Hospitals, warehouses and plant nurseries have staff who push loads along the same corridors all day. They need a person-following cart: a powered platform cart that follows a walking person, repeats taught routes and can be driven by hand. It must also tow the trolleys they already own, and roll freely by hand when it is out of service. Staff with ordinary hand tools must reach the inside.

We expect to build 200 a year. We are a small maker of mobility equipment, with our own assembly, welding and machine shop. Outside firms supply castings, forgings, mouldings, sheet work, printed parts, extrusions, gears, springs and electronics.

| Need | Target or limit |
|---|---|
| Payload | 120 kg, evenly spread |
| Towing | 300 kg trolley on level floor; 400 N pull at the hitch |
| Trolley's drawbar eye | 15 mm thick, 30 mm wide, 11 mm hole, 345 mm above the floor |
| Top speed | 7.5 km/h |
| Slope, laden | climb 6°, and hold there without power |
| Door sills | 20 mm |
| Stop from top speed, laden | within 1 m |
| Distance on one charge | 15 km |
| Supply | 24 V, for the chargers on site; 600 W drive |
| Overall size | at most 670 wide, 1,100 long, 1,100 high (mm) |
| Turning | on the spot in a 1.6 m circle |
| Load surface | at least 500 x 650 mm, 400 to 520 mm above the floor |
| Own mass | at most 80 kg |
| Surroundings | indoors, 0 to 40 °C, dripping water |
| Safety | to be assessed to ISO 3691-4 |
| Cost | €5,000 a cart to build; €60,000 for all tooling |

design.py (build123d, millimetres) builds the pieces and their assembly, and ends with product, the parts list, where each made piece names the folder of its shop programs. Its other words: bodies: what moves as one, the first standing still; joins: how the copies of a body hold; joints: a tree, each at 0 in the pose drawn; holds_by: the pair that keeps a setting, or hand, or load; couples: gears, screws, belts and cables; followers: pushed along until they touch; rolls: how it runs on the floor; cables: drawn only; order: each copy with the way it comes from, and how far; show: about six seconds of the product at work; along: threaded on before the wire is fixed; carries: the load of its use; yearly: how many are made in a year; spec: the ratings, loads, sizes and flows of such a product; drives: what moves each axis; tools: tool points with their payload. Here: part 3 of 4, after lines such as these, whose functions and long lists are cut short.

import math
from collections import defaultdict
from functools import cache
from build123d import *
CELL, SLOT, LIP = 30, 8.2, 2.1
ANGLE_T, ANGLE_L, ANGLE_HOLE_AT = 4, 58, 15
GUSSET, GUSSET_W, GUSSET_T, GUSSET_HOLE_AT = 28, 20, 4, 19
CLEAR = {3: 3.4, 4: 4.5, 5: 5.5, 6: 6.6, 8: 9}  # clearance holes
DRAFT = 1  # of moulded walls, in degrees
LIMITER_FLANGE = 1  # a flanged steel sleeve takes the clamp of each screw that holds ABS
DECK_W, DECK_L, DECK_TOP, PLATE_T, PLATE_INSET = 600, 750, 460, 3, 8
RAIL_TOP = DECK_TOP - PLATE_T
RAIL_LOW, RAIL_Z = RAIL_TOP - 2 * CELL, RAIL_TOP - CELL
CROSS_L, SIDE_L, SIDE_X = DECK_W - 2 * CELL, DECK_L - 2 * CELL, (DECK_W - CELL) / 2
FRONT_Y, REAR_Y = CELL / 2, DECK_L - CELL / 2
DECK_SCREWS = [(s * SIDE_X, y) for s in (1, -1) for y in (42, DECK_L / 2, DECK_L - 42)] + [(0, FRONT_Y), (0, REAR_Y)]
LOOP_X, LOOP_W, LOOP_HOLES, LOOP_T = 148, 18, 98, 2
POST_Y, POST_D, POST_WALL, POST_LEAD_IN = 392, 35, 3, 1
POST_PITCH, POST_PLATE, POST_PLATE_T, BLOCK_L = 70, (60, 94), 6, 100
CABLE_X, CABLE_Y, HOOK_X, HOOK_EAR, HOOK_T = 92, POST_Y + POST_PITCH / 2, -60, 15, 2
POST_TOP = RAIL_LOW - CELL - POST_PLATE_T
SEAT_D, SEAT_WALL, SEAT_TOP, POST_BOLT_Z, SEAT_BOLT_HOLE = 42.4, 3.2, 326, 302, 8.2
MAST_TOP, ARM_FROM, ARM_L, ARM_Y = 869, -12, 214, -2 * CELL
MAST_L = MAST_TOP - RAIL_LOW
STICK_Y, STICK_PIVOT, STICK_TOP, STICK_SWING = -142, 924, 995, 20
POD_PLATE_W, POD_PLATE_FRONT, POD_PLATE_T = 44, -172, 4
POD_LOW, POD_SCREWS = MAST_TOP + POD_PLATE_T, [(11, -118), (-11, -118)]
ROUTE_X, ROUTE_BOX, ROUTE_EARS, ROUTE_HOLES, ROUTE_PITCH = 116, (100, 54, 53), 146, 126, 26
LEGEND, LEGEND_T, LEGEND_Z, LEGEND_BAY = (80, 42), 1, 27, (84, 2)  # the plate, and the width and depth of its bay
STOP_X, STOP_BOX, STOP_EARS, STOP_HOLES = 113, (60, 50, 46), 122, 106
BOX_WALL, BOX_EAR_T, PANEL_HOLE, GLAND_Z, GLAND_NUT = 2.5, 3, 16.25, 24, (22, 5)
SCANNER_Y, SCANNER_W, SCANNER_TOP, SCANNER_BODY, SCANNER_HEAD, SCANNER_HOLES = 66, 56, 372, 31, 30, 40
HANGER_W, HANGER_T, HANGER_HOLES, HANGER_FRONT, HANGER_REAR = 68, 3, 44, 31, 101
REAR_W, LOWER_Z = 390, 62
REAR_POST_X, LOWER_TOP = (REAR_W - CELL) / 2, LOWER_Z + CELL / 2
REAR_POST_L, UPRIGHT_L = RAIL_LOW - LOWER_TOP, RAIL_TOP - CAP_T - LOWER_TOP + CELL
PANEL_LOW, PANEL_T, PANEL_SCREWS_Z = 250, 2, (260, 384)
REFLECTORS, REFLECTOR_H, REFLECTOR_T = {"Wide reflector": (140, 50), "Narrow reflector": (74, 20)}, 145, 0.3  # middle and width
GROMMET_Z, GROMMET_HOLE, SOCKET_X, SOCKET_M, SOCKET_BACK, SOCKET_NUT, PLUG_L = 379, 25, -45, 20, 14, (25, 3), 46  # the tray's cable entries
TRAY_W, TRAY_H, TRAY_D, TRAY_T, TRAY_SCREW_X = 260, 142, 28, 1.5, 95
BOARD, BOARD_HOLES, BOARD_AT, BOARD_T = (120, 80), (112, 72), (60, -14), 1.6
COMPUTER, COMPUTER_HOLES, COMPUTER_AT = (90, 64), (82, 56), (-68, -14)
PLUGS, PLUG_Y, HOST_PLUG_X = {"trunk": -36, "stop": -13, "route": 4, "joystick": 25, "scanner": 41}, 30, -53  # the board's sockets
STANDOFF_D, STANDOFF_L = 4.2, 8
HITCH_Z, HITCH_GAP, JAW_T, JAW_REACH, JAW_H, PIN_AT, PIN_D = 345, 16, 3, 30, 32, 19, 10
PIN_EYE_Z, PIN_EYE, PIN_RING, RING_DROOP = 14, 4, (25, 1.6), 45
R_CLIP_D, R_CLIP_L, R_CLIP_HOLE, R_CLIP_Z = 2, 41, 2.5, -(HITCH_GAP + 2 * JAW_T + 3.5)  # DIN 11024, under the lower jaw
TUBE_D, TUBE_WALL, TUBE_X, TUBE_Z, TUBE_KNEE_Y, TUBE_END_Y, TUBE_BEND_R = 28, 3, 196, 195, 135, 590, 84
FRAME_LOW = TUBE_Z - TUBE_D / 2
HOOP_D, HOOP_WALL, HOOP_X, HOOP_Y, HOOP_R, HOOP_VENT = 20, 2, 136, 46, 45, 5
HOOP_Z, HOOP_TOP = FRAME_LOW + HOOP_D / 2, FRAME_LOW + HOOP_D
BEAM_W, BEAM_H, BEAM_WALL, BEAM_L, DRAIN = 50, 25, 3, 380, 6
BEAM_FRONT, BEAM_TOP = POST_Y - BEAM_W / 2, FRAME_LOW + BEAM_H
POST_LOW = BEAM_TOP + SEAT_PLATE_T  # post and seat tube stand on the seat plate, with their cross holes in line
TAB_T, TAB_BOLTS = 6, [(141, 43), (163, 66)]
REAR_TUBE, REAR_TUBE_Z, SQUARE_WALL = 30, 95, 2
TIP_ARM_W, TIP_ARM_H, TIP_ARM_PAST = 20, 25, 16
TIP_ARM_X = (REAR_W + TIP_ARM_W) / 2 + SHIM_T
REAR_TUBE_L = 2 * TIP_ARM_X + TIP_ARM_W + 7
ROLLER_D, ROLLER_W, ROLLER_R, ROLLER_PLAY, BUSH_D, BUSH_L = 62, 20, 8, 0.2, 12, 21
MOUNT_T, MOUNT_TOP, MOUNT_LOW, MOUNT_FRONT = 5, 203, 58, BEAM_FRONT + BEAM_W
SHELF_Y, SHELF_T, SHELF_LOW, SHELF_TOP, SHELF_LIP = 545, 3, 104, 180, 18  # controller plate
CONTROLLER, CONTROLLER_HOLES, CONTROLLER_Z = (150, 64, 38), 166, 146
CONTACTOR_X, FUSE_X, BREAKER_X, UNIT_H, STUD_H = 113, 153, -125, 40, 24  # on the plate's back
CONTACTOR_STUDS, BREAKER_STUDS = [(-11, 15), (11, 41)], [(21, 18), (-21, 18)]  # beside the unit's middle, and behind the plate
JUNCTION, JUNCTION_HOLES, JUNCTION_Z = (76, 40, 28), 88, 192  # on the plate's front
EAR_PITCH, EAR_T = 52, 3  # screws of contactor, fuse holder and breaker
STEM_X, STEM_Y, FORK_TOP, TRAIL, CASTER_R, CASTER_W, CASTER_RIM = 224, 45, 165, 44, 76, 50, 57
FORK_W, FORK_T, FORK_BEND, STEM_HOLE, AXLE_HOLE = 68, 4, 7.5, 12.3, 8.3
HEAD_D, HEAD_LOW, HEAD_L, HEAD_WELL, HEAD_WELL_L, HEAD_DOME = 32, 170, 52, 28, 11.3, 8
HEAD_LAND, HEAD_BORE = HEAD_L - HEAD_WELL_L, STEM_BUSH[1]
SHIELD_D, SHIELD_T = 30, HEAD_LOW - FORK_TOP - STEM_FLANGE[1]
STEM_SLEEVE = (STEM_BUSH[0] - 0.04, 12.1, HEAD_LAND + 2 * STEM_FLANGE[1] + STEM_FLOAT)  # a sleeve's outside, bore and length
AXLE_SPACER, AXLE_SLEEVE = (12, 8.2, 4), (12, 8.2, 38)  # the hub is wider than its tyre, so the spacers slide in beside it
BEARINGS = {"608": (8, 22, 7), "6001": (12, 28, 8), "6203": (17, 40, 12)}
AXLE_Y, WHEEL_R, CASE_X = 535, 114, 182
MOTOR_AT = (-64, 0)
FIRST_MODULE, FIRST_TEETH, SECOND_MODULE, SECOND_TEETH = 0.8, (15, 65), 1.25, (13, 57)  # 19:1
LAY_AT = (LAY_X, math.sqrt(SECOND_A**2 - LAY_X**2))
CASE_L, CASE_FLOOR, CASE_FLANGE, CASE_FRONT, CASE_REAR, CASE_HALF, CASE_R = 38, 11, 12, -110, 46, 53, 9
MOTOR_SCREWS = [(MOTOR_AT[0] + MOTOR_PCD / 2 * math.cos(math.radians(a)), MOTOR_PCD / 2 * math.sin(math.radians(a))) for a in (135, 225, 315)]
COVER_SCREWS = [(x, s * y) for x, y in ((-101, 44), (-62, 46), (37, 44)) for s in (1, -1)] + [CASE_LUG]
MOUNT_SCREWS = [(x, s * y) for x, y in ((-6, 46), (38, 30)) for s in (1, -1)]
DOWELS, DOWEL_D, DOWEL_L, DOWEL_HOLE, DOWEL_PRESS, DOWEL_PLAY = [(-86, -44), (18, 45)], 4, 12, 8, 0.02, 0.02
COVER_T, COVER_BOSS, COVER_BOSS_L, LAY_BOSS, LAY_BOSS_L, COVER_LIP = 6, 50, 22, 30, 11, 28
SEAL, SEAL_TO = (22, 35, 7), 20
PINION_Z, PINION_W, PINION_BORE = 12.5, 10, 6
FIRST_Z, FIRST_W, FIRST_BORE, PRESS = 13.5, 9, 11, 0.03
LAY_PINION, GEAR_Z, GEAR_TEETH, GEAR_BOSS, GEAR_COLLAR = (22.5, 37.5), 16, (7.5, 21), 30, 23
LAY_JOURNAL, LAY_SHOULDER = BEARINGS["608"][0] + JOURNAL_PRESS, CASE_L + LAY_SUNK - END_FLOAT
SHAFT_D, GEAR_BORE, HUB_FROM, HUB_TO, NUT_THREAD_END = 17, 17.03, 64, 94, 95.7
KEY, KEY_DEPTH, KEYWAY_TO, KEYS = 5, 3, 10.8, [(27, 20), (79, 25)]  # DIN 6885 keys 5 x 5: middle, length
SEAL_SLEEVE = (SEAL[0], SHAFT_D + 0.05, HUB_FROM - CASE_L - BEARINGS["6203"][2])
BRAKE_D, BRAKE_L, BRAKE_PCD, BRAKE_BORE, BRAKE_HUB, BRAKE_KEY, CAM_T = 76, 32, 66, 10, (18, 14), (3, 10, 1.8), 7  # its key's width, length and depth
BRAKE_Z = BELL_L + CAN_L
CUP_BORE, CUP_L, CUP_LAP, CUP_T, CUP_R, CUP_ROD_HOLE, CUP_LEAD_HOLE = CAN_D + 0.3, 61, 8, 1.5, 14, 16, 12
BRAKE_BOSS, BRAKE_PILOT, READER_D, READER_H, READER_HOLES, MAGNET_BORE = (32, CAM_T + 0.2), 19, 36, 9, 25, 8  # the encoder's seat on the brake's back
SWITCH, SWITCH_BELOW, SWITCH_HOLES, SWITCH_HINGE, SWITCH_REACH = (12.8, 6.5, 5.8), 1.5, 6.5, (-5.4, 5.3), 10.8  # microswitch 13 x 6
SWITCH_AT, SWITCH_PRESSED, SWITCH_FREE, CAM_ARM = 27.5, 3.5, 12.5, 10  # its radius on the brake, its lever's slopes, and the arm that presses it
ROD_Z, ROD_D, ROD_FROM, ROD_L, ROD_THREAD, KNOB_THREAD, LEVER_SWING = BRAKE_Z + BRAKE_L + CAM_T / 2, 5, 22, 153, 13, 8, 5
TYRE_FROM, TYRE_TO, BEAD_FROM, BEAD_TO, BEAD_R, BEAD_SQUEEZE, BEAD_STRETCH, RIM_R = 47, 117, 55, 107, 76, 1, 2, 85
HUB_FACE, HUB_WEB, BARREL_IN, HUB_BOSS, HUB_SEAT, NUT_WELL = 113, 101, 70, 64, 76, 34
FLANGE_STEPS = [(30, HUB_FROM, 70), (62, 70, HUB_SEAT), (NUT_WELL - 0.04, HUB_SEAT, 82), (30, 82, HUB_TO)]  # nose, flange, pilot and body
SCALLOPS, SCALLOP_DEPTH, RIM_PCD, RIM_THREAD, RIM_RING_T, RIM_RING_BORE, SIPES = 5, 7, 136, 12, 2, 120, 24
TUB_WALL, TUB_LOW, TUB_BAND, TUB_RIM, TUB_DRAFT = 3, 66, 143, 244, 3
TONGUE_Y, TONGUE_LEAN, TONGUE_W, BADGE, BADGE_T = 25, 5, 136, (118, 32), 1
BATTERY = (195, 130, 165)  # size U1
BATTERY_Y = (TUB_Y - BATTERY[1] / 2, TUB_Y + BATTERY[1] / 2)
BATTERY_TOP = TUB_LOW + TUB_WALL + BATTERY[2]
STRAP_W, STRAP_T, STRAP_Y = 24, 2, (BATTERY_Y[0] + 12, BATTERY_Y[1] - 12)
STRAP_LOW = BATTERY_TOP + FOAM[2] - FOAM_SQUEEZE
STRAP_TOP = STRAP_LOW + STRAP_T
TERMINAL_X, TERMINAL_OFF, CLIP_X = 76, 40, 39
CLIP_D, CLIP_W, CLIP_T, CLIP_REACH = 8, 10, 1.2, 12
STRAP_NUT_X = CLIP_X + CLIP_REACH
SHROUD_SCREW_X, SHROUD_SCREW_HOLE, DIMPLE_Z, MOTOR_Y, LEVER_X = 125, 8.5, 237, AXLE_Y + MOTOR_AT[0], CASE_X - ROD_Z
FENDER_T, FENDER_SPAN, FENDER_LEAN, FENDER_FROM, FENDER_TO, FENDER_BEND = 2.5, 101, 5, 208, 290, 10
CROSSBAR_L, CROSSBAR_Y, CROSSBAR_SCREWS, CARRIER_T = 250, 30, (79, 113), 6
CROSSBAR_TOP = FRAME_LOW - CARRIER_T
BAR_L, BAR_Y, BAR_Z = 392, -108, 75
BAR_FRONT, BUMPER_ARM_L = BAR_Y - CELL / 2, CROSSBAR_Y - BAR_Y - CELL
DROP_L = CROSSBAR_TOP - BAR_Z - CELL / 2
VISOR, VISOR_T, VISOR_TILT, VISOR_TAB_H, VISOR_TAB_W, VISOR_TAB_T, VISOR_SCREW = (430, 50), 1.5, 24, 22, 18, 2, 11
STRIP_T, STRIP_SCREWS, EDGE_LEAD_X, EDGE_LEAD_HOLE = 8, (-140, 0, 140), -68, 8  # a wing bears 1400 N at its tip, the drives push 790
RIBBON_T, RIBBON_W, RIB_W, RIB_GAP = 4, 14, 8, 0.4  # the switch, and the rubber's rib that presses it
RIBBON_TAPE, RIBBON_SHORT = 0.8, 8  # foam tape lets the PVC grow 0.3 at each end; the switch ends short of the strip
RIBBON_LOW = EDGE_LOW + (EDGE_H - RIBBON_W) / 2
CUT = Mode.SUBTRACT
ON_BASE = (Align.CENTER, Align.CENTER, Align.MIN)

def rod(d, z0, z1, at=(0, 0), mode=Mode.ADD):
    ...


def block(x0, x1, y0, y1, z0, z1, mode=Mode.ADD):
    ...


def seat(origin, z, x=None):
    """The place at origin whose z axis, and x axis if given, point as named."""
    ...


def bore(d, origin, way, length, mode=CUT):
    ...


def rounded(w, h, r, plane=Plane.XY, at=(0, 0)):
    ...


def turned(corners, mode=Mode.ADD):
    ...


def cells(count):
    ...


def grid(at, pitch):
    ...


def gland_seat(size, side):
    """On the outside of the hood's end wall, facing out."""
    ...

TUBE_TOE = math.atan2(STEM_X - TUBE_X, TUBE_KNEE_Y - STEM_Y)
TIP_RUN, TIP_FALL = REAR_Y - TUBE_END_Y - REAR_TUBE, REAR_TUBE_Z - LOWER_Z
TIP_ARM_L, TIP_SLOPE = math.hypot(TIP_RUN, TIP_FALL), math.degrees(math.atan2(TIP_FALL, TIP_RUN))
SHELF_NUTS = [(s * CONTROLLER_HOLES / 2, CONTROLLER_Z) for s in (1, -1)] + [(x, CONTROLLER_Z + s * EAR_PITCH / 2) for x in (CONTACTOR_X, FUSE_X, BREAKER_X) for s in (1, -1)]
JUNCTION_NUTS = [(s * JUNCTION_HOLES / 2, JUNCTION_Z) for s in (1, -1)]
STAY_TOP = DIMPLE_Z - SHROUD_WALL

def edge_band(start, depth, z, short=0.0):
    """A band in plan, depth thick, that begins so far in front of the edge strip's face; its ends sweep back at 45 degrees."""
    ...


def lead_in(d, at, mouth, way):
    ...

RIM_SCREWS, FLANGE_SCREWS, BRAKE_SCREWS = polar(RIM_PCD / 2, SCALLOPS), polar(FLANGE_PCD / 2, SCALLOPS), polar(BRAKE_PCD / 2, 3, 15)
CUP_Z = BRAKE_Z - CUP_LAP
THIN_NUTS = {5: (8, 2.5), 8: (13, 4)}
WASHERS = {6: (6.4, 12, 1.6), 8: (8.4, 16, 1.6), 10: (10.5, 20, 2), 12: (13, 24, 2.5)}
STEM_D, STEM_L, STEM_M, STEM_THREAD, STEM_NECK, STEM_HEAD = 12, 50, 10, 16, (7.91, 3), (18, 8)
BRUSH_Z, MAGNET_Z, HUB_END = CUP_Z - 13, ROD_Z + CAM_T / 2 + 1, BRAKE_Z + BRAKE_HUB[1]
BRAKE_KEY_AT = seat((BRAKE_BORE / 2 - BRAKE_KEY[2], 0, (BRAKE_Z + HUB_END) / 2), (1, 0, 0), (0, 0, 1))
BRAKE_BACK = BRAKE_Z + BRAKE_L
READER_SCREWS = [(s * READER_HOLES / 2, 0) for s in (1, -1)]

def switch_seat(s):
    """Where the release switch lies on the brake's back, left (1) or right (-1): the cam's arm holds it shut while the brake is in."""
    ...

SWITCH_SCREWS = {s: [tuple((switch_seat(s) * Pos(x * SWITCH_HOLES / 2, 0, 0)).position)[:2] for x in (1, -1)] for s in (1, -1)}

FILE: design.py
def make_brake_body():
    """Potted coil on three spacer sleeves, with the plate that the springs press on the disc. The boss on its back centres the encoder."""
    top = BRAKE_L + BRAKE_BOSS[1]
    with BuildPart() as body:
        rod(BRAKE_D, 9.65, BRAKE_L)
        rod(BRAKE_BOSS[0], BRAKE_L, top)
        rod(BRAKE_D - 1, 5.6, 9.5)
        for at in BRAKE_SCREWS:
            rod(7, 0, 10, at)
            rod(4.3, 0, BRAKE_L, at, CUT)
        rod(BRAKE_PILOT, 0, top, mode=CUT)
        lead_in(BRAKE_PILOT, (0, 0), top, -1)
        for at in READER_SCREWS:
            rod(3, top - 9, top, at, CUT)
        for at in SWITCH_SCREWS[1] + SWITCH_SCREWS[-1]:
            rod(1.6, BRAKE_L - 5.5, BRAKE_L, at, CUT)
    return body.part


def make_brake_disc():
    with BuildPart() as disc:
        rod(BRAKE_PCD - 9, 0.1, 5.5)
        rod(BRAKE_HUB[0], 0.1, BRAKE_HUB[1])
        rod(BRAKE_BORE, 0, BRAKE_HUB[1], mode=CUT)
        block(0, BRAKE_BORE / 2 + 1.4, -BRAKE_KEY[0] / 2, BRAKE_KEY[0] / 2, 0, BRAKE_HUB[1], CUT)
    return disc.part


def make_brake_cam():
    """The hand release, a ring on the brake's boss: turned, it lifts the plate and stays in a detent, and its arm lets the release switch open."""
    with BuildPart() as cam:
        rod(BRAKE_BOSS[0] + 8, 0, CAM_T)
        block(-CAM_ARM / 2, CAM_ARM / 2, 0, ROD_FROM + ROD_THREAD, 0, CAM_T)
        rod(BRAKE_BOSS[0] + 0.1, 0, CAM_T, mode=CUT)
        bore(ROD_D, (0, ROD_FROM - 1, CAM_T / 2), (0, 1, 0), ROD_THREAD + 1)
    return cam.part


def make_release_switch():
    """About the middle between its holes; the lever lies at +y, and the terminals at -y."""
    length, height, t = SWITCH
    with BuildPart() as case:
        block(-length / 2, length / 2, -SWITCH_BELOW, height - SWITCH_BELOW, -t / 2, t / 2)
        with Locations((0, -SWITCH_BELOW - 1.75, 0)), GridLocations(5.08, 1, 3, 1):
            Box(0.5, 3.5, 1.2)
        for s in (1, -1):
            rod(2, -t, t, (s * SWITCH_HOLES / 2, 0), CUT)
        rod(1.3, -1.7, 1.7, SWITCH_HINGE, CUT)
    return case.part


def make_switch_lever():
    """About its hinge."""
    with BuildPart() as lever:
        rod(1.2, -1.6, 1.6)
        block(0, SWITCH_REACH, -0.15, 0.15, -1.6, 1.6)
    return lever.part


def make_encoder_magnet():
    with BuildPart() as magnet:
        rod(12, 0, 5)
        rod(MAGNET_BORE, 0, 3, mode=CUT)
    return magnet.part


def make_encoder_reader():
    """Its spigot goes into the brake's bore, and its rim keeps the release ring on."""
    pilot = BRAKE_PILOT / 2 - 0.02
    with BuildPart() as reader:
        turned([(6.5, -2), (pilot - 0.3, -2), (pilot, -1.7), (pilot, 0), (READER_D / 2, 0), (READER_D / 2, READER_H, 1), (0, READER_H), (0, 6.8), (6.5, 6.8)])
        for at in READER_SCREWS:
            rod(CLEAR[3], 0, READER_H, at, CUT)
    return reader.part


def make_battery():
    w, d, h = BATTERY
    with BuildPart() as battery:
        extrude(rounded(w, d, 10), h)
        chamfer(battery.edges().group_by(Axis.Z)[0], 3)
        for s in (1, -1):
            rod(16, h, h + 12, (s * TERMINAL_X, -TERMINAL_OFF))
    return battery.part


def make_controller():
    w, h, d = CONTROLLER
    with BuildPart() as case:
        extrude(rounded(w, h, 4), d - 8)
        extrude(rounded(CONTROLLER_HOLES + 14, 20, 4), EAR_T)
        with Locations((0, 0, d - 8)), GridLocations(10, 1, 14, 1):
            Box(2.5, h - 8, 8, align=ON_BASE)
        for x in (-60, -36, -12, 12, 36, 60):  # keyed sockets
            block(x - 10, x + 10, h / 2, h / 2 + 6, 8, 26)
        for s in (1, -1):
            rod(CLEAR[5], 0, EAR_T, (s * CONTROLLER_HOLES / 2, 0), CUT)
    return case.part


def make_eared_unit(w, depth, studs=()):
    """The contactor, the fuse holder, or the breaker's case; its studs stand on top, at +y."""
    with BuildPart() as unit:
        extrude(rounded(w, UNIT_H, 2), depth)
        extrude(rounded(16, EAR_PITCH + 12, 4), EAR_T)
        for s in (1, -1):
            rod(CLEAR[5], 0, EAR_T, (0, s * EAR_PITCH / 2), CUT)
        for x, z in studs:
            bore(8, (-x, UNIT_H / 2, z), (0, 1, 0), STUD_H, Mode.ADD)
    return unit.part


def make_breaker():
    with BuildPart() as breaker:
        add(make_eared_unit(56, 36, BREAKER_STUDS))
        rod(10, 36, 41, (14, 0))  # trips it, to isolate the batteries
        block(-22, 4, -4, 4, 36, 42)  # resets it
    return breaker.part


def make_junction_box():
    w, h, d = JUNCTION
    with BuildPart() as box:
        extrude(rounded(w, h, 4), d)
        fillet(box.edges().group_by(Axis.Z)[-1], 2)
        extrude(rounded(JUNCTION_HOLES + 12, 14, 4), EAR_T)
        for s in (1, -1):
            rod(CLEAR[5], 0, EAR_T, (s * JUNCTION_HOLES / 2, 0), CUT)
    return box.part


def make_computer():
    with BuildPart() as computer:
        extrude(rounded(*COMPUTER, 3), BOARD_T)
        with GridLocations(*COMPUTER_HOLES, 2, 2):
            Hole(1.6)
        with Locations((0, -4, BOARD_T)):
            Box(44, 40, 3, align=ON_BASE)
            with GridLocations(6, 1, 8, 1):
                Box(2, 40, 13, align=ON_BASE)
        block(8, 26, 18, 32, BOARD_T, 14)
        block(33, 45, -12, 12, BOARD_T, 10)
    return computer.part


def make_scanner():
    """Hangs upside down from z = 0."""
    low = -SCANNER_BODY
    with BuildPart() as scanner:
        extrude(rounded(SCANNER_W, SCANNER_W, 5), low)
        fillet(scanner.edges().group_by(Axis.Z)[0], 2)
        with Locations((0, 0, -13)), GridLocations(SCANNER_W, 5.5, 2, 8):
            Box(3, 2.5, 22, mode=CUT)
        turned([(0, low), (22, low), (21.5, low - 16), (20, low - 17), (19, low - SCANNER_HEAD, 2), (0, low - SCANNER_HEAD)])
        for s in (1, -1):
            rod(3, -8, 0, (s * SCANNER_HOLES / 2, 0), CUT)
    return scanner.part


def make_stop_body():
    with BuildPart() as body:
        turned([(0, -28), (7.5, -28), (7.5, -10), (8, -10), (8, 0), (17, 0), (17, 4), (12, 5), (6.1, 5), (6.1, -8), (0, -8)])
    return body.part


def make_stop_head():
    with BuildPart() as head:
        turned([(0, -4), (6, -4), (6, 9), (20, 9), (20, 18, 3), (10, 20.5, 20), (0, 20.5)])
    return head.part


def make_route_button():
    with BuildPart() as button:
        extrude(rounded(23, 18, 1.5), 6)
        extrude(rounded(19, 14, 1), 9)
        rod(16, -10, 0)
        rod(14, -20, -10)
    return button.part


def make_ribbon_switch():
    with BuildPart() as ribbon:
        extrude(edge_band(RIBBON_TAPE, RIBBON_T, RIBBON_LOW, RIBBON_SHORT), RIBBON_W, dir=(0, 0, 1))
    return ribbon.part


def make_ribbon_tape():
    with BuildPart() as tape:
        extrude(edge_band(0, RIBBON_TAPE, RIBBON_LOW, RIBBON_SHORT), RIBBON_W, dir=(0, 0, 1))
        bore(EDGE_LEAD_HOLE, (EDGE_LEAD_X, BAR_FRONT - STRIP_T, BAR_Z), (0, -1, 0), RIBBON_TAPE)  # punched for the switch's lead
    return tape.part


PAD = (40, STRAP_W, 52)

def make_foam(w, d, h):
    with BuildPart() as foam:
        extrude(rounded(w, d, 2), h)
    return foam.part


# ---------------------------------------------------------------- where each copy goes, and in what order

X, Y, Z = Vector(1, 0, 0), Vector(0, 1, 0), Vector(0, 0, 1)
SIDES = ((1, "left"), (-1, "right"))
places, bodies, joins, groups = defaultdict(list), defaultdict(list, frame=[]), [], []


def copy_of(piece, at, body="frame"):
    places[piece].append(at)
    bodies[body].append(f"{piece}-{len(places[piece])}")
    return bodies[body][-1]


class Bench:
    """A sub-assembly and the steps that build it."""

    def __init__(self, name):
        self.name, self.steps = name, []

    def put(self, what, way=None, travel=40, **more):
        if isinstance(what, Bench):
            groups.append(what)
            what = "@" + what.name
        step = {"put": [what] if isinstance(what, str) else list(what), **more}
        if way is not None and self.steps:
            step.update({"from": [round(v, 4) for v in Vector(way).normalized()], "travel": travel})
        self.steps.append(step)

    def fit(self, piece, at, way=None, travel=40, body="frame", **joined):
        """One copy in a step of its own; joined names the copy that it is pressed, glued or welded to."""
        name = copy_of(piece, at, body)
        self.put(name, way, travel)
        for how, others in joined.items():
            joins.extend([name, other, how] for other in ([others] if isinstance(others, str) else others))
        return name

    def screws(self, size, points, out, body="frame", clear=1, dodge=None):
        """Screws of one size whose heads bear at points and face out; dodge is a side step round something above them."""
        names, length = [copy_of(size, seat(p, out), body) for p in points], int(size.rpartition("x")[2])
        if dodge is None:
            self.put(names, out, length + clear)
        else:
            self.put(names, path=[[round(v, 4) for v in move] for move in (out * (length + 1), dodge, out * clear)])

    def bearing(self, size, at, way, travel, inside="frame", outside="frame", on=None, into=None):
        """A bearing that is pressed on a shaft by its inner ring, or into a hub by its outer ring."""
        inner, outer = copy_of(f"Bearing {size} inner", at, inside), copy_of(f"Bearing {size} outer", at, outside)
        self.put([inner, outer], way, travel)
        joins.append([inner, on, "press"] if on else [outer, into, "press"])


class Rail(Bench):
    """A profile with the slot nuts that are slid into it before it is fitted."""

    def __init__(self, piece, start, along, wide, length):
        self.start, self.along, self.wide, self.length, self.nuts = Vector(start), along, wide, length, []
        self.copy = copy_of(piece, seat(start, along, wide))
        super().__init__(self.copy.lower())
        self.put(self.copy)

    def slide_in(self, piece, at):
        if not self.nuts:
            self.steps.append({"put": self.nuts, "from": list(self.along), "travel": self.length})
        self.nuts.append(copy_of(piece, at))

    def nut(self, point, out):
        self.slide_in("Slot nut", seat(Vector(point) - out * LIP, out, self.along))

    def cap(self, bench, piece, end):
        way = self.along * (1 if end else -1)
        bench.fit(piece, seat(self.start + self.along * (self.length * end), way, self.wide), way, 10, press=self.copy)


def clamp(bench, rail, points, out, thickness, size="Button screw M6x10", clear=18, dodge=None):
    """Screws a piece of that thickness to points on a slot of the rail."""
    for p in points:
        rail.nut(p, out)
    bench.screws(size, [Vector(p) + out * thickness for p in points], out, clear=clear, dodge=dodge)


def angle(bench, corner, rail_a, a, rail_b, b):
    """An angle in the corner of two rails; its legs run along a on the one and along b on the other."""
    corner = Vector(corner)
    bench.fit("Corner angle", seat(corner, a.cross(b), a), a + b, 30)
    for rail, leg, out in ((rail_a, a, b), (rail_b, b, a)):
        clamp(bench, rail, [corner + leg * ANGLE_HOLE_AT + a.cross(b) * z for z in cells(2)], out, ANGLE_T, "Button screw M6x12")


def gusset(bench, corner, rail_a, a, rail_b, b):
    corner = Vector(corner)
    bench.fit("Gusset", seat(corner, a.cross(b), a), a + b, 20)
    for rail, leg, out in ((rail_a, a, b), (rail_b, b, a)):
        reach = GUSSET_HOLE_AT if abs(rail.along.dot(leg)) > 0.5 else CELL / 2
        clamp(bench, rail, [corner + leg * reach], out, GUSSET_T, "Cap screw M6x12")


def point(frame, *xyz):
    return (frame * Location(xyz)).position


cart = Bench("cart")

# Chassis: MIG welded in a jig, then powder coated
beam = cart.fit("Cross beam", Pos(0, POST_Y, FRAME_LOW + BEAM_H / 2))
hoop = cart.fit("Hoop", Pos(0, 0, HOOP_Z), -Y, weld=beam)
seat_plate = cart.fit("Seat plate", Pos(0, POST_Y, BEAM_TOP), Z, weld=beam)
cart.fit("Seat tube", Pos(0, POST_Y, POST_LOW), Z, weld=seat_plate)
side_tube, head_tube, mount = {}, {}, {}
for s, side in SIDES:
    side_tube[s] = cart.fit("Side tube", seat((s * STEM_X, STEM_Y, TUBE_Z), Z * s, (s * math.cos(TUBE_TOE), math.sin(TUBE_TOE), 0)), X * s, weld=beam)
    head_tube[s] = cart.fit("Head tube", Pos(s * STEM_X, STEM_Y, HEAD_LOW), Z, 60, weld=side_tube[s])
    cart.fit("Frame tab", seat((0, 0, FRAME_LOW + TAB_T * (s < 0)), Z * s, X * s), -Z, weld=[hoop, side_tube[s]])
    mount[s] = cart.fit("Motor mount", seat((s * (CASE_X - MOUNT_T / 2) - MOUNT_T / 2, AXLE_Y, WHEEL_R), X, Y), X * -s, weld=[side_tube[s], beam])
shelf = cart.fit("Controller plate", Pos(), Z, 120, weld=list(mount.values()))
rear_tube = cart.fit("Rear tube", Pos(0, TUBE_END_Y + REAR_TUBE / 2, REAR_TUBE_Z), Y, weld=list(mount.values()))
tip_way, tip_up, tip_arm = Vector(0, TIP_RUN, -TIP_FALL).normalized(), Vector(0, TIP_FALL, TIP_RUN), {}
tip_root = lambda s: Vector(s * TIP_ARM_X, TUBE_END_Y + REAR_TUBE, REAR_TUBE_Z)
roller_seat = lambda s: seat((s * (TIP_ARM_X + TIP_ARM_W / 2), REAR_Y, LOWER_Z), X * s)
for s, side in SIDES:
    tip_arm[s] = cart.fit("Tip arm", seat(tip_root(s), tip_up, tip_way), Y, weld=rear_tube)
    cart.fit("Crush sleeve", roller_seat(s) * Pos(0, 0, -TIP_ARM_W), X * s, 25, weld=tip_arm[s])
for s, side in SIDES:
    cart.fit("Tube plug", seat((s * TUBE_X, TUBE_END_Y, TUBE_Z), Y), Y, 15, press=side_tube[s])
    cart.fit("Square plug", seat((s * REAR_TUBE_L / 2, TUBE_END_Y + REAR_TUBE / 2, REAR_TUBE_Z), X * s, Y), X * s, 15, press=rear_tube)
    cart.fit("Arm plug", seat(tip_root(s) + tip_way * (TIP_ARM_L + TIP_ARM_PAST), tip_way, X), tip_way, 12, press=tip_arm[s])
    cart.fit("Clinch nut M5", seat((s * SHROUD_SCREW_X, AXLE_Y, STAY_TOP - SHELF_T), -Z), -Z, 5, press=shelf)
shelf_back = SHELF_Y + SHELF_T
for x, z in SHELF_NUTS:
    cart.fit("Clinch nut M5", seat((x, SHELF_Y, z), -Y), -Y, 5, press=shelf)
for x, z in JUNCTION_NUTS:
    cart.fit("Clinch nut M5", seat((x, shelf_back, z), Y), Y, 5, press=shelf)
cart.fit("Junction box", seat((0, SHELF_Y, JUNCTION_Z), -Y, X), -Y)
cart.screws("Button screw M5x10", [(x, SHELF_Y - EAR_T, z) for x, z in JUNCTION_NUTS], -Y)

# Casters: the lock nut clamps fork, shield and sleeve into one, and the sleeve turns in two flanged bushes, whose drag damps shimmy
for s, side in SIDES:
    fork, wheel = f"{side} fork", f"{side} caster wheel"
    stem, top = lambda z: Pos(s * STEM_X, STEM_Y, z), FORK_TOP + SHIELD_T + STEM_SLEEVE[2]
    cart.fit("Stem bush", seat(stem(HEAD_LOW).position, -Z), -Z, 15, press=head_tube[s])
    cart.fit("Stem bush", stem(HEAD_LOW + HEAD_LAND), Z, 30, press=head_tube[s])
    cart.fit("Stem sleeve", stem(FORK_TOP + SHIELD_T), -Z, 50, fork)
    cart.fit("Dust shield", stem(FORK_TOP), -Z, 10, fork)
    cart.fit("Fork", stem(FORK_TOP), -Z, 20, fork)
    cart.fit("Stem bolt", seat((s * STEM_X, STEM_Y, FORK_TOP - FORK_T + STEM_L), -Z), -Z, 60, fork)
    cart.fit("Washer M10", stem(top), Z, 25, fork)
    cart.fit("Lock nut M10", stem(top + WASHERS[10][2]), Z, 25, fork)
    cart.fit("Head cap", stem(HEAD_LOW + HEAD_L), Z, 15, press=head_tube[s])
    axle, out = seat((s * STEM_X, STEM_Y + TRAIL, CASTER_R), X * s), X * s
    land, width = AXLE_SLEEVE[2] / 2, BEARINGS["608"][2]
    caster = Bench(wheel)
    hub = caster.fit("Caster hub", axle, body=wheel)
    caster.steps[0]["put"].append(copy_of("Caster tyre", axle, wheel))
    caster.bearing("608", axle * Pos(0, 0, land), out, 12, fork, wheel, into=hub)
    caster.fit("Axle sleeve", axle * Pos(0, 0, -land), -out, 40, fork)
    caster.bearing("608", axle * Pos(0, 0, -land - width), -out, 12, fork, wheel, into=hub)
    cart.fit("Axle spacer", axle * Pos(0, 0, land + width), -Z, 30, fork)
    cart.put(caster, -Z, 100)
    cart.fit("Axle spacer", axle * Pos(0, 0, -FORK_W / 2 + FORK_T), -Z, 90, fork)
    cart.screws("Cap screw M8x80", [point(axle, 0, 0, FORK_W / 2)], out, fork)
    cart.fit("Lock nut M8", seat(point(axle, 0, 0, -FORK_W / 2), -out), -out, 15, fork)


def meshed(turn, line, teeth, other):
    """The turn of a gear with other teeth that meshes, along the direction line, with one that stands at turn."""
    return line + 180 + 180 / other + (line - turn) * teeth / other


LAY_TURN = meshed(0, math.degrees(math.atan2(LAY_AT[1], LAY_AT[0])), SECOND_TEETH[1], SECOND_TEETH[0])
PINION_TURN = meshed(0, math.degrees(math.atan2(-LAY_AT[1], MOTOR_AT[0] - LAY_AT[0])), FIRST_TEETH[1], FIRST_TEETH[0])

# Drive units and wheels. The cases are packed with grease and shut on flange sealant
switch_at = {}
for s, side in SIDES:
    wheel, lay, rotor, lever, out = f"{side} wheel", f"{side} lay shaft", f"{side} armature", f"{side} lever", X * s
    unit, motor = seat((s * CASE_X, AXLE_Y, WHEEL_R), out, Y), seat((s * CASE_X, MOTOR_Y, WHEEL_R), -out, Y * -s)
    on_axle, on_lay, on_motor = (lambda z: unit * Pos(0, 0, z)), (lambda z: unit * Pos(*LAY_AT, z)), (lambda z: motor * Pos(0, 0, z))
    on_key = lambda z: unit * seat((SHAFT_D / 2 - KEY_DEPTH, 0, z), X, Z)
    swung = motor * Rot(0, 0, s * LEVER_SWING)
    rod_way = point(swung, 0, 1, 0) - swung.position

    drive = Bench(f"{side} motor")
    armature = copy_of("Armature", motor, rotor)
    drive.put([copy_of("Motor can", motor), copy_of("Motor bell", motor), armature])
    drive.fit("Motor pinion", unit * Pos(*MOTOR_AT, PINION_Z) * Rot(0, 0, PINION_TURN), out, 12, rotor, press=armature)
    drive.fit("Brake key", motor * BRAKE_KEY_AT, Y * -s, 5, rotor)
    disc = copy_of("Brake disc", on_motor(BRAKE_Z), rotor)  # it slides on its key, between the brake's two faces
    drive.put([copy_of("Brake body", on_motor(BRAKE_Z)), disc, copy_of("Brake cam", swung * Pos(0, 0, BRAKE_BACK), lever)], -out, 45)
    drive.screws("Cap screw M4x40", [point(motor, *at, BRAKE_BACK) for at in BRAKE_SCREWS], -out)
    drive.fit("Encoder magnet", on_motor(MAGNET_Z), -out, 8, rotor, glue=armature)
    drive.fit("Encoder reader", on_motor(BRAKE_BACK + BRAKE_BOSS[1]), -out, 12)
    drive.screws("Button screw M3x16", [point(motor, *at, BRAKE_BACK + BRAKE_BOSS[1] + READER_H) for at in READER_SCREWS], -out)
    switch_at[s] = on_motor(BRAKE_BACK) * switch_seat(s)
    drive.put([copy_of("Release switch", switch_at[s]), copy_of("Switch lever", switch_at[s] * Pos(*SWITCH_HINGE) * Rot(0, 0, SWITCH_PRESSED), f"{side} switch lever")], -out, 20)
    drive.screws("Cap screw M1.6x10", [point(motor, *at, BRAKE_BACK + SWITCH[2]) for at in SWITCH_SCREWS[s]], -out)
    cup = Bench(f"{side} brake cover")
    shell = cup.fit("Brake cover", on_motor(CUP_Z))
    cup.fit("Grommet 12", seat(point(motor, 0, -CUP_BORE / 2, ROD_Z), Z), -Z, 10, snap=shell)
    drive.put(cup, -out, 65)
    for way in (Y, -Y):
        drive.screws("Button screw M3x6", [point(motor, 0, 0, CUP_Z + CUP_LAP / 2) + way * (CUP_BORE / 2 + CUP_T)], way)
    drive.fit("Release rod", seat(point(swung, 0, ROD_FROM, ROD_Z), rod_way), rod_way, 25, lever)

    box = Bench(f"{side} drive unit")
    case = box.fit("Gear case", unit)
    box.put(drive, -out, 30)
    box.screws("Cap screw M5x20", [point(unit, *at, CASE_FLOOR) for at in MOTOR_SCREWS], out)
    for at in DOWELS:
        box.fit("Dowel", unit * Pos(*at, CASE_L - DOWEL_HOLE + 1), out, 10, press=case)
    train = Bench(f"{side} lay gears")
    lay_shaft = train.fit("Lay shaft", on_lay(0) * Rot(0, 0, LAY_TURN), body=lay)
    train.fit("First wheel", on_lay(FIRST_Z), -out, 22, lay, press=lay_shaft)
    train.bearing("608", on_lay(CASE_FLOOR - BEARINGS["608"][2]), -out, 12, lay, on=lay_shaft)
    train.bearing("608", on_lay(LAY_SHOULDER), out, 12, lay, on=lay_shaft)
    output = Bench(f"{side} output")
    shaft = output.fit("Output shaft", unit, body=wheel)
    output.fit("Gear key", on_key(KEYS[0][0]), Y, 8, wheel)
    output.fit("Output gear", on_axle(GEAR_Z), out, 100, wheel)
    output.bearing("6203", on_axle(CASE_L), out, 80, wheel, on=shaft)
    output.bearing("6001", on_axle(CASE_FLOOR - BEARINGS["6001"][2]), -out, 12, wheel, on=shaft)
    gears = Bench(f"{side} gears")  # both shafts carry their bearings and go in together, in mesh
    gears.put(output)
    gears.put(train, on_lay(0).position - unit.position, 20)
    box.put(gears, out, 40)
    lid = Bench(f"{side} gear cover")
    cover = lid.fit("Gear cover", on_axle(CASE_L))
    lid.fit("Shaft seal", seat(point(unit, 0, 0, CASE_L + SEAL_TO), -out), -out, 25, press=cover)
    box.put(lid, out, 78)
    box.screws("Countersunk screw M5x16", [point(unit, *at, CASE_L + COVER_T) for at in COVER_SCREWS], out)
    box.fit("Seal sleeve", on_axle(HUB_FROM - SEAL_SLEEVE[2]), out, 65, wheel)
    box.fit("Wheel key", on_key(KEYS[1][0]), Y, 8, wheel)
    cart.put(box, -Z, 230)
    cart.screws("Cap screw M6x16", [point(unit, *at, -MOUNT_T) for at in MOUNT_SCREWS], -out)

    rim = Bench(f"{side} drive wheel")
    hub = rim.fit("Wheel hub", unit, body=wheel)
    rim.fit("Hub flange", unit, -out, 45, wheel)
    rim.screws("Cap screw M6x16", [point(unit, *at, FLANGE_STEPS[1][1]) for at in FLANGE_SCREWS], -out, wheel)
    rim.fit("Drive tyre", unit, -out, 70, wheel)
    rim.fit("Rim ring", on_axle(BEAD_FROM - RIM_RING_T), -out, 15, wheel)
    rim.screws("Button screw M5x12", [point(unit, *at, BEAD_FROM - RIM_RING_T) for at in RIM_SCREWS], -out, wheel)
    cart.put(rim, out, 70)
    cart.fit("Washer M12", on_axle(HUB_TO), out, 25, wheel)
    cart.fit("Lock nut M12", on_axle(HUB_TO + WASHERS[12][2]), out, 25, wheel)  # 50 N m: it clamps flange, sleeve, bearing and gear, steel on steel
    cart.fit("Hub cap", on_axle(HUB_FACE), out, 16, wheel, snap=hub)

# Motor controller, contactor, fuse and breaker face rearward below the shroud's edge, where a hand reaches them through the rear frame
for piece, x in (("Motor controller", 0), ("Contactor", CONTACTOR_X), ("Fuse holder", FUSE_X), ("Breaker", BREAKER_X)):
    cart.fit(piece, seat((x, shelf_back, CONTROLLER_Z), Y, -X), Y, 60)
cart.screws("Button screw M5x10", [(x, shelf_back + EAR_T, z) for x, z in SHELF_NUTS], Y)

# Bumper
bumper = Bench("bumper")
crossbar_low, drop_front = CROSSBAR_TOP - CELL, CROSSBAR_Y - CELL / 2
crossbar = Rail("Bumper crossbar", (-CROSSBAR_L / 2, CROSSBAR_Y, CROSSBAR_TOP - CELL / 2), X, Y, CROSSBAR_L)
drop = Rail("Bumper drop", (0, CROSSBAR_Y, crossbar_low), -Z, X, DROP_L)
arm = Rail("Bumper arm", (0, drop_front, BAR_Z), -Y, X, BUMPER_ARM_L)
bar = Rail("Bumper bar", (-BAR_L / 2, BAR_Y, BAR_Z), X, Y, BAR_L)
# The heads of two screws lie in the crossbar's lower slot, and draw its lips onto the drop's end
for x in cells(2):
    crossbar.slide_in("Button screw M8x16", Pos(x, CROSSBAR_Y, crossbar_low + LIP))
for rail, way in ((crossbar, None), (drop, -Z), (arm, -Y), (bar, -Y)):
    bumper.put(rail, way)
tilted = lambda s: seat((s * BAR_L / 2, BAR_Y, BAR_Z), Z.rotate(Axis.X, VISOR_TILT), X * s)
visor_up = Z.rotate(Axis.X, VISOR_TILT)
for s, side in SIDES:
    gusset(bumper, (s * CELL, CROSSBAR_Y, crossbar_low), crossbar, X * s, drop, -Z)
    gusset(bumper, (s * CELL / 2, drop_front, BAR_Z + CELL / 2), arm, -Y, drop, Z)
    gusset(bumper, (s * CELL, BAR_Y + CELL / 2, BAR_Z), bar, X * s, arm, Y)
    crossbar.cap(bumper, "End cap 30", s > 0)
    bumper.fit("Bumper carrier", seat((0, 0, CROSSBAR_TOP + CARRIER_T * (s < 0)), Z * s, X * s), Z)
    clamp(bumper, crossbar, [(s * x, CROSSBAR_Y, CROSSBAR_TOP) for x in CROSSBAR_SCREWS], Z, CARRIER_T, "Cap screw M6x14")
    tab = bumper.fit("Plate tab", tilted(s), X * s)
    bumper.fit("Clinch nut M4", seat(point(tilted(s), VISOR_SCREW, 0, VISOR_TAB_H - VISOR_TAB_T), -visor_up), -visor_up, 5, press=tab)
    bumper.screws("Button screw M8x16", [point(tilted(s), VISOR_TAB_T, 0, 0)], X * s)
strip = bumper.fit("Edge strip", Pos(), -Y, 70)
clamp(bumper, bar, [(x, BAR_FRONT, BAR_Z) for x in STRIP_SCREWS], -Y, STRIP_T, "Countersunk screw M6x16")
bumper.fit("Cable bush 8", seat((EDGE_LEAD_X, BAR_Y + CELL / 2, BAR_Z), Y), Y, 45, press=bar.copy)
tape = bumper.fit("Ribbon tape", Pos(), -Y, 70, glue=strip)
bumper.fit("Ribbon switch", Pos(), -Y, 70, glue=tape)
bumper.fit("Bumper edge", Pos(), -Y, 70, glue=strip)
bumper.fit("Bumper plate", tilted(1) * Pos(-BAR_L / 2, 0, VISOR_TAB_H), visor_up)
bumper.screws("Button screw M4x8", [point(tilted(s), VISOR_SCREW, 0, VISOR_TAB_H + VISOR_T) for s, side in SIDES], visor_up)
cart.put(bumper, -Z, 60)
tab_bolts = [(s * x, y) for s, side in SIDES for x, y in TAB_BOLTS]
cart.screws("Cap screw M6x20", [(*at, FRAME_LOW + TAB_T) for at in tab_bolts], Z)
cart.put([copy_of("Lock nut M6", seat((*at, CROSSBAR_TOP), -Z)) for at in tab_bolts], -Z, 12)

# Batteries
tub = cart.fit("Battery tub", Pos(), Z, 160)
tongue_out = (-Y).rotate(Axis.X, TONGUE_LEAN)
cart.fit("Badge", seat(Vector(0, TONGUE_Y, HOOP_TOP) + Z.rotate(Axis.X, TONGUE_LEAN) * (BADGE[1] / 2 + 4), tongue_out, X), tongue_out, 10, glue=tub)
for y, turn in zip(BATTERY_Y, (0, 180)):
    cart.fit("Battery", Pos(0, y, TUB_LOW + TUB_WALL) * Rot(0, 0, turn), Z, 190)
for y, end in zip(STRAP_Y, ("front", "rear")):
    hold = Bench(f"{end} strap")
    strap = hold.fit("Battery strap", Pos(0, y, STRAP_LOW))
    hold.fit("Strap foam", seat((0, y, STRAP_LOW), -Z, X), -Z, glue=strap)
    for s, side in SIDES:
        hold.fit("Clinch nut M4", seat((s * STRAP_NUT_X, y, STRAP_LOW), -Z), -Z, 5, press=strap)
        hold.fit("Cable clip", seat((s * CLIP_X, y, STRAP_TOP), Z, X * s), Z)
    hold.screws("Button screw M4x6", [(s * STRAP_NUT_X, y, STRAP_TOP + 2 * CLIP_T) for s, side in SIDES], Z)
    if end == "front":
        hold.fit("Shroud pad", Pos(0, y, STRAP_TOP), Z, glue=strap)
    cart.put(hold, Z, 50)
strap_bolts = [(s * HOOP_X, y) for s, side in SIDES for y in STRAP_Y]  # drawn to 1.5 N m only, through the tub's flange and the hollow hoop
cart.screws("Cap screw M5x35", [(*at, HOOP_TOP + TUB_WALL + STRAP_T) for at in strap_bolts], Z)
cart.put([copy_of("Lock nut M5", seat((*at, FRAME_LOW), -Z)) for at in strap_bolts], -Z, 14)

# Shroud
skin = Bench("shroud")
shroud = skin.fit("Shroud", Pos())
for s, side in SIDES:
    skin.fit(f"{side.title()} accent", Pos(), (0.3 * s, -0.5, 1), glue=shroud)
    skin.fit("Fender", Pos(0, AXLE_Y, WHEEL_R) * Rot(FENDER_LEAN, 0, 0) * Rot(0, 0, 90 - 90 * s), Z, 80, glue=shroud)
cart.put(skin, Z, 150)
cart.put([copy_of("Shroud sleeve", Pos(s * SHROUD_SCREW_X, AXLE_Y, STAY_TOP)) for s, side in SIDES], Z, 12)
cart.screws("Button screw M5x10", [(s * SHROUD_SCREW_X, AXLE_Y, DIMPLE_Z + LIMITER_FLANGE) for s, side in SIDES], Z)
lever_up = Z.rotate(Axis.X, -LEVER_SWING)
for s, side in SIDES:
    knob, rod_end = Bench(f"{side} knob"), seat(Vector(s * LEVER_X, MOTOR_Y, WHEEL_R) + lever_up * (ROD_FROM + ROD_L), lever_up, X * -s)
    paddle = knob.fit("Release knob", rod_end, body=f"{side} lever")
    knob.fit("Knob insert", rod_end, -lever_up, 12, f"{side} lever", press=paddle)  # set hot
    cart.fit("Thin nut M5", rod_end * Pos(0, 0, -KNOB_THREAD - THIN_NUTS[5][1]), lever_up, 15, f"{side} lever")
    cart.put(knob, lever_up, 15)

# Deck frame. With all that hangs on it, it lifts off the base like a seat, once the post bolt and the rollers' screws are out
# and the trunk is unplugged from the rear panel and lifted off its hook. The trunk then slips out of the shroud's notch as the shroud rises.
deck = Bench("deck")
across = lambda piece, y: Rail(piece, (-CROSS_L / 2, y, RAIL_Z), X, Z, CROSS_L)
front, rear = across("Front rail", FRONT_Y), across("Cross rail", REAR_Y)
inner = {way: across("Cross rail", POST_Y + way * POST_PITCH / 2) for way in (-1, 1)}
sides = {s: Rail("Side rail", (s * SIDE_X, CELL, RAIL_Z), Y, Z, SIDE_L) for s, side in SIDES}
for rail, way in ((sides[1], None), (inner[-1], Z), (inner[1], Z), (sides[-1], Z), (front, -Y), (rear, Y)):
    deck.put(rail, way, 70)
for s, side in SIDES:
    for rail, y, way in ((front, FRONT_Y, 1), (rear, REAR_Y, -1), *[(inner[w], POST_Y + w * POST_PITCH / 2, w) for w in inner]):
        angle(deck, (s * CROSS_L / 2, y + way * CELL / 2, RAIL_Z), rail, X * -s, sides[s], Y * way)
    for rail, y, way in ((front, FRONT_Y, 1), (rear, REAR_Y, -1)):
        rail.fit("Corner cover", seat((s * CROSS_L / 2, y, RAIL_Z), Z * (s * way), X * s), X * s, 45, press=rail.copy)
    deck.fit("Grip loop", Pos(s * LOOP_X, FRONT_Y, RAIL_LOW), -Z)
    clamp(deck, front, [(s * LOOP_X + x, FRONT_Y, RAIL_LOW) for x in (-LOOP_HOLES / 2, LOOP_HOLES / 2)], -Z, LOOP_T, "Cap screw M6x10")

deck.fit("Grip loop", Pos(CABLE_X, CABLE_Y, RAIL_LOW), -Z)  # the same loop carries the deck's cables
clamp(deck, inner[1], [(CABLE_X + x, CABLE_Y, RAIL_LOW) for x in (-LOOP_HOLES / 2, LOOP_HOLES / 2)], -Z, LOOP_T, "Cap screw M6x10")
deck.fit("Cable hook", Pos(HOOK_X, CABLE_Y, RAIL_LOW), -Z)
clamp(deck, inner[1], [(HOOK_X + HOOK_EAR, CABLE_Y, RAIL_LOW)], -Z, HOOK_T)
deck.fit("Cable bush 20", seat((0, CELL, RAIL_Z), Y), Y, 35, press=front.copy)

post = Bench("post")
post_plate = post.fit("Post plate", Pos(0, POST_Y, POST_TOP))
post.fit("Post", Pos(0, POST_Y, POST_LOW), -Z, weld=post_plate)
deck.fit("Post block", seat((0, POST_Y - BLOCK_L / 2, RAIL_LOW - CELL / 2), Y, X), -Z)
deck.put(post, -Z)
deck.put([copy_of("Washer M6", seat((*at, POST_TOP), -Z)) for at in grid((0, POST_Y), (CELL, POST_PITCH))], -Z, 10)
for way, rail in inner.items():
    clamp(deck, rail, [(x, POST_Y + way * POST_PITCH / 2, RAIL_LOW) for x in cells(2)], -Z, CELL + POST_PLATE_T + WASHERS[6][2], "Cap screw M6x45")

# Scanner
eye = Bench("scanner")
eye.fit("Scanner hanger", Pos())
eye.fit("Scanner", Pos(0, SCANNER_Y, SCANNER_TOP), -Z)
eye.screws("Cap screw M3x8", [(s * SCANNER_HOLES / 2, SCANNER_Y, SCANNER_TOP + HANGER_T) for s, side in SIDES], Z)
deck.put(eye, -Z)
clamp(deck, front, [(s * HANGER_HOLES / 2, FRONT_Y, RAIL_LOW) for s, side in SIDES], -Z, HANGER_T)

cart.put(deck, Z, 420)
cart.screws("Cap screw M8x60", [(0, POST_Y - SEAT_D / 2, POST_BOLT_Z)], -Y)
cart.fit("Thin nut", seat((0, POST_Y + SEAT_D / 2, POST_BOLT_Z), Y), Y, 20)  # the knob jams against it
cart.fit("Post knob", seat((0, POST_Y + SEAT_D / 2 + THIN_NUTS[8][1], POST_BOLT_Z), Y), Y, 20)

# Rear frame: it goes on once the deck stands on its post
lower = Rail("Lower rail", (-REAR_W / 2, REAR_Y, LOWER_Z), X, Y, REAR_W)
posts = {s: Rail("Rear post", (s * REAR_POST_X, REAR_Y, LOWER_TOP), Z, X, REAR_POST_L) for s, side in SIDES}
for rail in (*posts.values(), lower):
    cart.put(rail, -Z)
for s, side in SIDES:
    gusset(cart, (s * (REAR_W / 2 - CELL), REAR_Y, RAIL_LOW), rear, X * -s, posts[s], -Z)
    gusset(cart, (s * (REAR_W / 2 - CELL), REAR_Y, LOWER_TOP), lower, X * -s, posts[s], Z)

# Electronics: the tray is hung while it is empty and the driver passes through it; the boards follow from the front
tray_at = seat((0, DECK_L - CELL + TRAY_D, RAIL_LOW - TRAY_H / 2), -Y, X)
boards = {"IO board": (BOARD_AT, BOARD_HOLES), "Computer": (COMPUTER_AT, COMPUTER_HOLES)}
electronics = Bench("electronics")
tray = electronics.fit("Electronics tray", tray_at)
standoffs = [copy_of("Standoff", tray_at * Pos(*hole, 0)) for at, pitch in boards.values() for hole in grid(at, pitch)]
electronics.put(standoffs, Y, 10)
joins += [[name, tray, "press"] for name in standoffs]
cart.put(electronics, -Y)
clamp(cart, rear, [(s * TRAY_SCREW_X, REAR_Y, RAIL_LOW) for s, side in SIDES], -Z, TRAY_T)
for piece, (at, pitch) in boards.items():
    cart.fit(piece, tray_at * Pos(*at, STANDOFF_L), -Y)
    cart.screws("Button screw M3x6", [point(tray_at, *hole, STANDOFF_L + BOARD_T) for hole in grid(at, pitch)], -Y, clear=40)
panel, panel_at = Bench("rear panel"), seat((0, DECK_L - CELL, 0), -Y, X)
socket_at = panel_at * Pos(SOCKET_X, GROMMET_Z, PANEL_T)
sheet = panel.fit("Rear panel", panel_at)
panel.fit("Grommet 25", panel_at * Pos(0, GROMMET_Z, PANEL_T), -Y, 10, snap=sheet)
panel.fit("Trunk socket", socket_at, -Y, 25)
panel.fit("Socket nut", socket_at * Pos(0, 0, -PANEL_T - SOCKET_NUT[1]), Y, 20)
for piece, (x, width) in REFLECTORS.items():
    for s, side in SIDES:
        panel.fit(piece, panel_at * Pos(s * x, (RAIL_LOW + PANEL_LOW) / 2, PANEL_T), -Y, 10, glue=sheet)
cart.put(panel, -Y)
for s, side in SIDES:
    clamp(cart, posts[s], [(s * REAR_POST_X, DECK_L - CELL, z) for z in PANEL_SCREWS_Z], -Y, PANEL_T)
cart.fit("Trunk plug", socket_at, -Y, 15)

# Anti-tip rollers; their screws tie the rear frame to the chassis
for s, side in SIDES:
    roller_at = roller_seat(s)
    cart.fit("Rail shim", seat((s * REAR_W / 2, REAR_Y, LOWER_Z), X * s, Y * s), Z, 35)
    cart.fit("Roller bush", roller_at, X * s)
    cart.fit("Roller", roller_at * Pos(0, 0, (BUSH_L - ROLLER_W) / 2), X * s, 30, f"{side} roller")
    cart.fit("Washer M8", roller_at * Pos(0, 0, BUSH_L), X * s, 10)
    cart.screws("Cap screw M8x60", [point(roller_at, 0, 0, BUSH_L + WASHERS[8][2])], X * s)

# Hitch
upright = Rail("Hitch upright", (0, DECK_L + CELL / 2, LOWER_TOP - CELL), Z, X, UPRIGHT_L)
cart.put(upright, Y)
for s, side in SIDES:
    for rail, z in ((rear, RAIL_Z + CELL / 2), (rear, RAIL_Z - CELL / 2), (lower, LOWER_Z)):
        gusset(cart, (s * 1.5 * CELL, DECK_L, z), rail, X * s, upright, Y)
upright.cap(cart, "End cap 90", True)
for way in (1, -1):
    z = HITCH_Z + way * HITCH_GAP / 2
    cart.fit("Hitch jaw", seat((0, DECK_L + CELL, z), Z * way, X * way), Y)
    clamp(cart, upright, [(x, DECK_L + CELL, z + way * (JAW_H - 11)) for x in cells(3)], Y, JAW_T, "Cap screw M6x10")
pin_at = Pos(0, DECK_L + CELL + PIN_AT, HITCH_Z + HITCH_GAP / 2 + JAW_T)
hitch_pin = cart.fit("Hitch pin", pin_at, Z, 80, rests="Hitch jaw-1")
cart.fit("R-clip", pin_at * Pos(0, 0, R_CLIP_Z), -X, 35, clamp=hitch_pin)
cart.put(copy_of("Pin ring", pin_at * Pos(0, 0, PIN_EYE_Z) * Rot(-RING_DROOP, 0, 0) * Pos(0, PIN_RING[0] / 2 - PIN_RING[1], 0)), in_place="opened")
joins.append(["Pin ring-1", hitch_pin, "linked"])

# Mast and controls
mast = Rail("Mast", (0, -CELL / 2, RAIL_LOW), Z, X, MAST_L)
top_arm = Rail("Top arm", (ARM_FROM, ARM_Y, MAST_TOP - CELL / 2), X, Y, ARM_L)
cart.put(mast, -Y)
for s, side in SIDES:
    angle(cart, (s * CELL / 2, 0, RAIL_Z), front, X * s, mast, -Y)
cart.put(top_arm, -Y)

gusset(cart, (0, -CELL, MAST_TOP - CELL), top_arm, -Y, mast, -Z)
gusset(cart, (CELL / 2, -CELL, MAST_TOP - CELL / 2), top_arm, X, mast, Y)
for end in (False, True):
    top_arm.cap(cart, "End cap 60", end)
cart.fit("Joystick plate", Pos(0, 0, MAST_TOP), Z)
cart.screws("Button screw M8x16", [(0, -CELL / 2, POD_LOW)], Z)
clamp(cart, top_arm, [(0, ARM_Y + y, MAST_TOP) for y in cells(2)], Z, POD_PLATE_T, "Button screw M6x12")

for name, at, size, holes, rail, gland_side in (("Stop box", seat((STOP_X, 0, RAIL_Z), -Y, X), STOP_BOX, STOP_HOLES, front, 1),
                                                ("Route box", Pos(ROUTE_X, ARM_Y, MAST_TOP), ROUTE_BOX, ROUTE_HOLES, top_arm, -1)):
    hood, up = Bench(name.lower()), point(at, 0, 0, 1) - at.position
    shell = hood.fit(name, at)
    if rail is top_arm:
        facing = (-Y).rotate(Axis.X, -DRAFT)
        hood.fit("Legend plate", seat(point(at, 0, LEGEND_BAY[1] - size[1] / 2 + LEGEND_Z * math.tan(math.radians(DRAFT)), LEGEND_Z), facing, X), facing, 10, glue=shell)
    wall = at * Location(gland_seat(size, gland_side))
    outward = point(wall, 0, 0, 1) - wall.position
    hood.fit("Gland", wall, outward, 10)
    hood.fit("Gland nut", wall * Pos(0, 0, -BOX_WALL - GLAND_NUT[1]), -outward, 8)
    for x in [0] if rail is front else [-ROUTE_PITCH, 0, ROUTE_PITCH]:
        lid_at = at * Pos(x, 0, size[2])
        hood.put([copy_of("Stop button", lid_at), copy_of("Stop head", lid_at, "stop head")] if rail is front else copy_of("Route button", lid_at), up, 30)
        hood.fit("Button nut", lid_at * Pos(0, 0, -BOX_WALL - 4), -up, 55)
    cart.put(hood, up)
    for y in cells(2):
        past_gland, ears = point(at, 0, y / 3, 0) - at.position, [point(at, x, y, 0) for x in (holes / 2, -holes / 2)]
        cart.put([copy_of("Ear sleeve", seat(p, up)) for p in ears], path=[[round(v, 4) for v in move] for move in (up * (BOX_EAR_T + 1), past_gland, up * size[2])])
        clamp(cart, rail, ears, up, BOX_EAR_T + LIMITER_FLANGE, "Cap screw M6x10", size[2] + 30, past_gland)

pivot = Pos(0, STICK_Y, STICK_PIVOT)
cart.put([copy_of("Joystick pod", Pos()), copy_of("Gimbal", pivot, "gimbal"), copy_of("Joystick", pivot, "stick")], -Y, 90)
cart.screws("Button screw M5x12", [(*at, MAST_TOP) for at in POD_SCREWS], -Z)
cart.fit("Button guard", Pos(), Z)
for piece in ("Front tie", "Rear tie"):
    cart.put(copy_of(piece, Pos()), in_place="tied")
    joins.append([f"{piece}-1", "Joystick pod-1", "tie"])
joins.append(["Rear tie-1", "Button guard-1", "tie"])

cart.fit("Deck plate", Pos(0, 0, RAIL_TOP), Z)
for rail in (front, rear, *sides.values()):
    clamp(cart, rail, [(x, y, RAIL_TOP) for x, y in DECK_SCREWS if abs((Vector(x, y, RAIL_Z) - rail.start).cross(rail.along).length) < 1], Z, PLATE_T)


# ---------------------------------------------------------------- cables

def lead(d, *corners, finish="black rubber"):
    """A cable along straight runs, bent at each corner to a little over three diameters."""
    points = [Vector(c) for c in corners]
    ways = [(b - a).normalized() for a, b in zip(points, points[1:])]
    through = [(points[0], ways[0])]
    for p, a, b in zip(points[1:], ways, ways[1:]):
        reach = max(3.3 * d * math.tan(math.radians(a.get_angle(b)) / 2), 4)
        through += [(p - a * reach, a), (p + b * reach, b)]
    through.append((points[-1], ways[-1]))
    return {"d": d, "finish": finish, "through": [["frame", [round(v, 1) for v in p], [round(v, 3) for v in way]] for p, way in through]}


SOCKET_Y, SOCKET_Z, POLE_Z = SHELF_Y + SHELF_T + 17, CONTROLLER_Z + CONTROLLER[1] / 2 + 6, BATTERY_TOP + 12
POLE_Y, UNDER_DECK, BUTTON_FOOT = (BATTERY_Y[0] - TERMINAL_OFF, BATTERY_Y[1] + TERMINAL_OFF), RAIL_LOW - 7, MAST_TOP + ROUTE_BOX[2] - 20
CLIP_Z, OVER_RIM, STUD_Z, UNIT_LOW = STRAP_TOP + CLIP_T + CLIP_D / 2, TUB_RIM + 12, CONTROLLER_Z + UNIT_H / 2 + STUD_H - 4, CONTROLLER_Z - UNIT_H / 2
BOX_LOW, BOX_TOP, BOX_FRONT = JUNCTION_Z - JUNCTION[1] / 2, JUNCTION_Z + JUNCTION[1] / 2, SHELF_Y - JUNCTION[2]
STUD_IN, STUD_OUT = (Vector(CONTACTOR_X + x, shelf_back + y, STUD_Z) for x, y in CONTACTOR_STUDS)
LINK_IN, LINK_OUT = (Vector(BREAKER_X + x, shelf_back + y, STUD_Z) for x, y in BREAKER_STUDS)
PAST_LIP, UNDER_LIP = SHELF_Y + SHELF_LIP + 6, SHELF_LOW - 9
RED = "red rubber"


def through_clips(s):
    """From a pole of the front battery, through the clips on both straps."""
    return [(s * TERMINAL_X, POLE_Y[0], POLE_Z), (s * CLIP_X, 126, CLIP_Z), (s * CLIP_X, 290, CLIP_Z), (s * CLIP_X, 335, OVER_RIM)]


def to_stud(stud):
    """Over the motor and the plate's edge."""
    return [(stud.X, 500, 205), (stud.X, 530, STUD_Z), stud - Y * 4]


def out_of_cup(s, dx, dy, z):
    return [(s * (LEVER_X + dx), MOTOR_Y + dy, 84), (s * (LEVER_X + dx), MOTOR_Y + dy, z)]


def to_tray(lane, dx, dz, turn, end):
    """Under the cross rails, in its lane of the loop, and through the rear panel's grommet to y = turn."""
    return [(CABLE_X + lane, 300, UNDER_DECK), (CABLE_X + lane, 470, UNDER_DECK), (dx, 660, GROMMET_Z + dz), (dx, turn, GROMMET_Z + dz), end]


def board_plug(name):
    return point(tray_at, BOARD_AT[0] + PLUGS[name], BOARD_AT[1] + PLUG_Y + 4, STANDOFF_L + BOARD_T + 6)


def through_rail(x, y, z, to):
    """From the mast's rear slot, at z through the front rail."""
    return [(x, y, z), (x, to, z)]


# Ring terminals, their rubber boots and the small plugs are left off the cables' ends
cables = [
    # Battery cables, 16 mm2: the link through the breaker, plus through the contactor, and minus
    lead(8, *through_clips(-1), (-55, 385, OVER_RIM), (-100, 440, 228), *to_stud(LINK_IN), finish=RED),
    lead(8, (-TERMINAL_X, POLE_Y[1], POLE_Z), (-80, 340, OVER_RIM), (-92, 385, OVER_RIM), (-135, 440, 222), *to_stud(LINK_OUT), finish=RED),
    lead(8, (TERMINAL_X, POLE_Y[1], POLE_Z), (TERMINAL_X, 340, OVER_RIM), (TERMINAL_X, 385, OVER_RIM), (STUD_IN.X, 440, 228), *to_stud(STUD_IN), finish=RED),
    lead(8, STUD_OUT - X * 4, (95, STUD_OUT.Y, STUD_Z), (55, 582, 216), (12, SOCKET_Y + 5, 216), (12, SOCKET_Y + 5, SOCKET_Z), finish=RED),
    lead(8, *through_clips(1), (44, 385, OVER_RIM), (44, 440, 230), (40, 495, 224), (12, 520, 224), (12, SOCKET_Y - 4.5, 224), (12, SOCKET_Y - 4.5, SOCKET_Z)),
    # Standby and charging, 1.5 mm2: by the fuse to the junction box, and its return
    lead(3, STUD_IN + X * 4, (FUSE_X, STUD_IN.Y, STUD_Z), (FUSE_X, STUD_IN.Y, UNIT_LOW + UNIT_H), finish=RED),
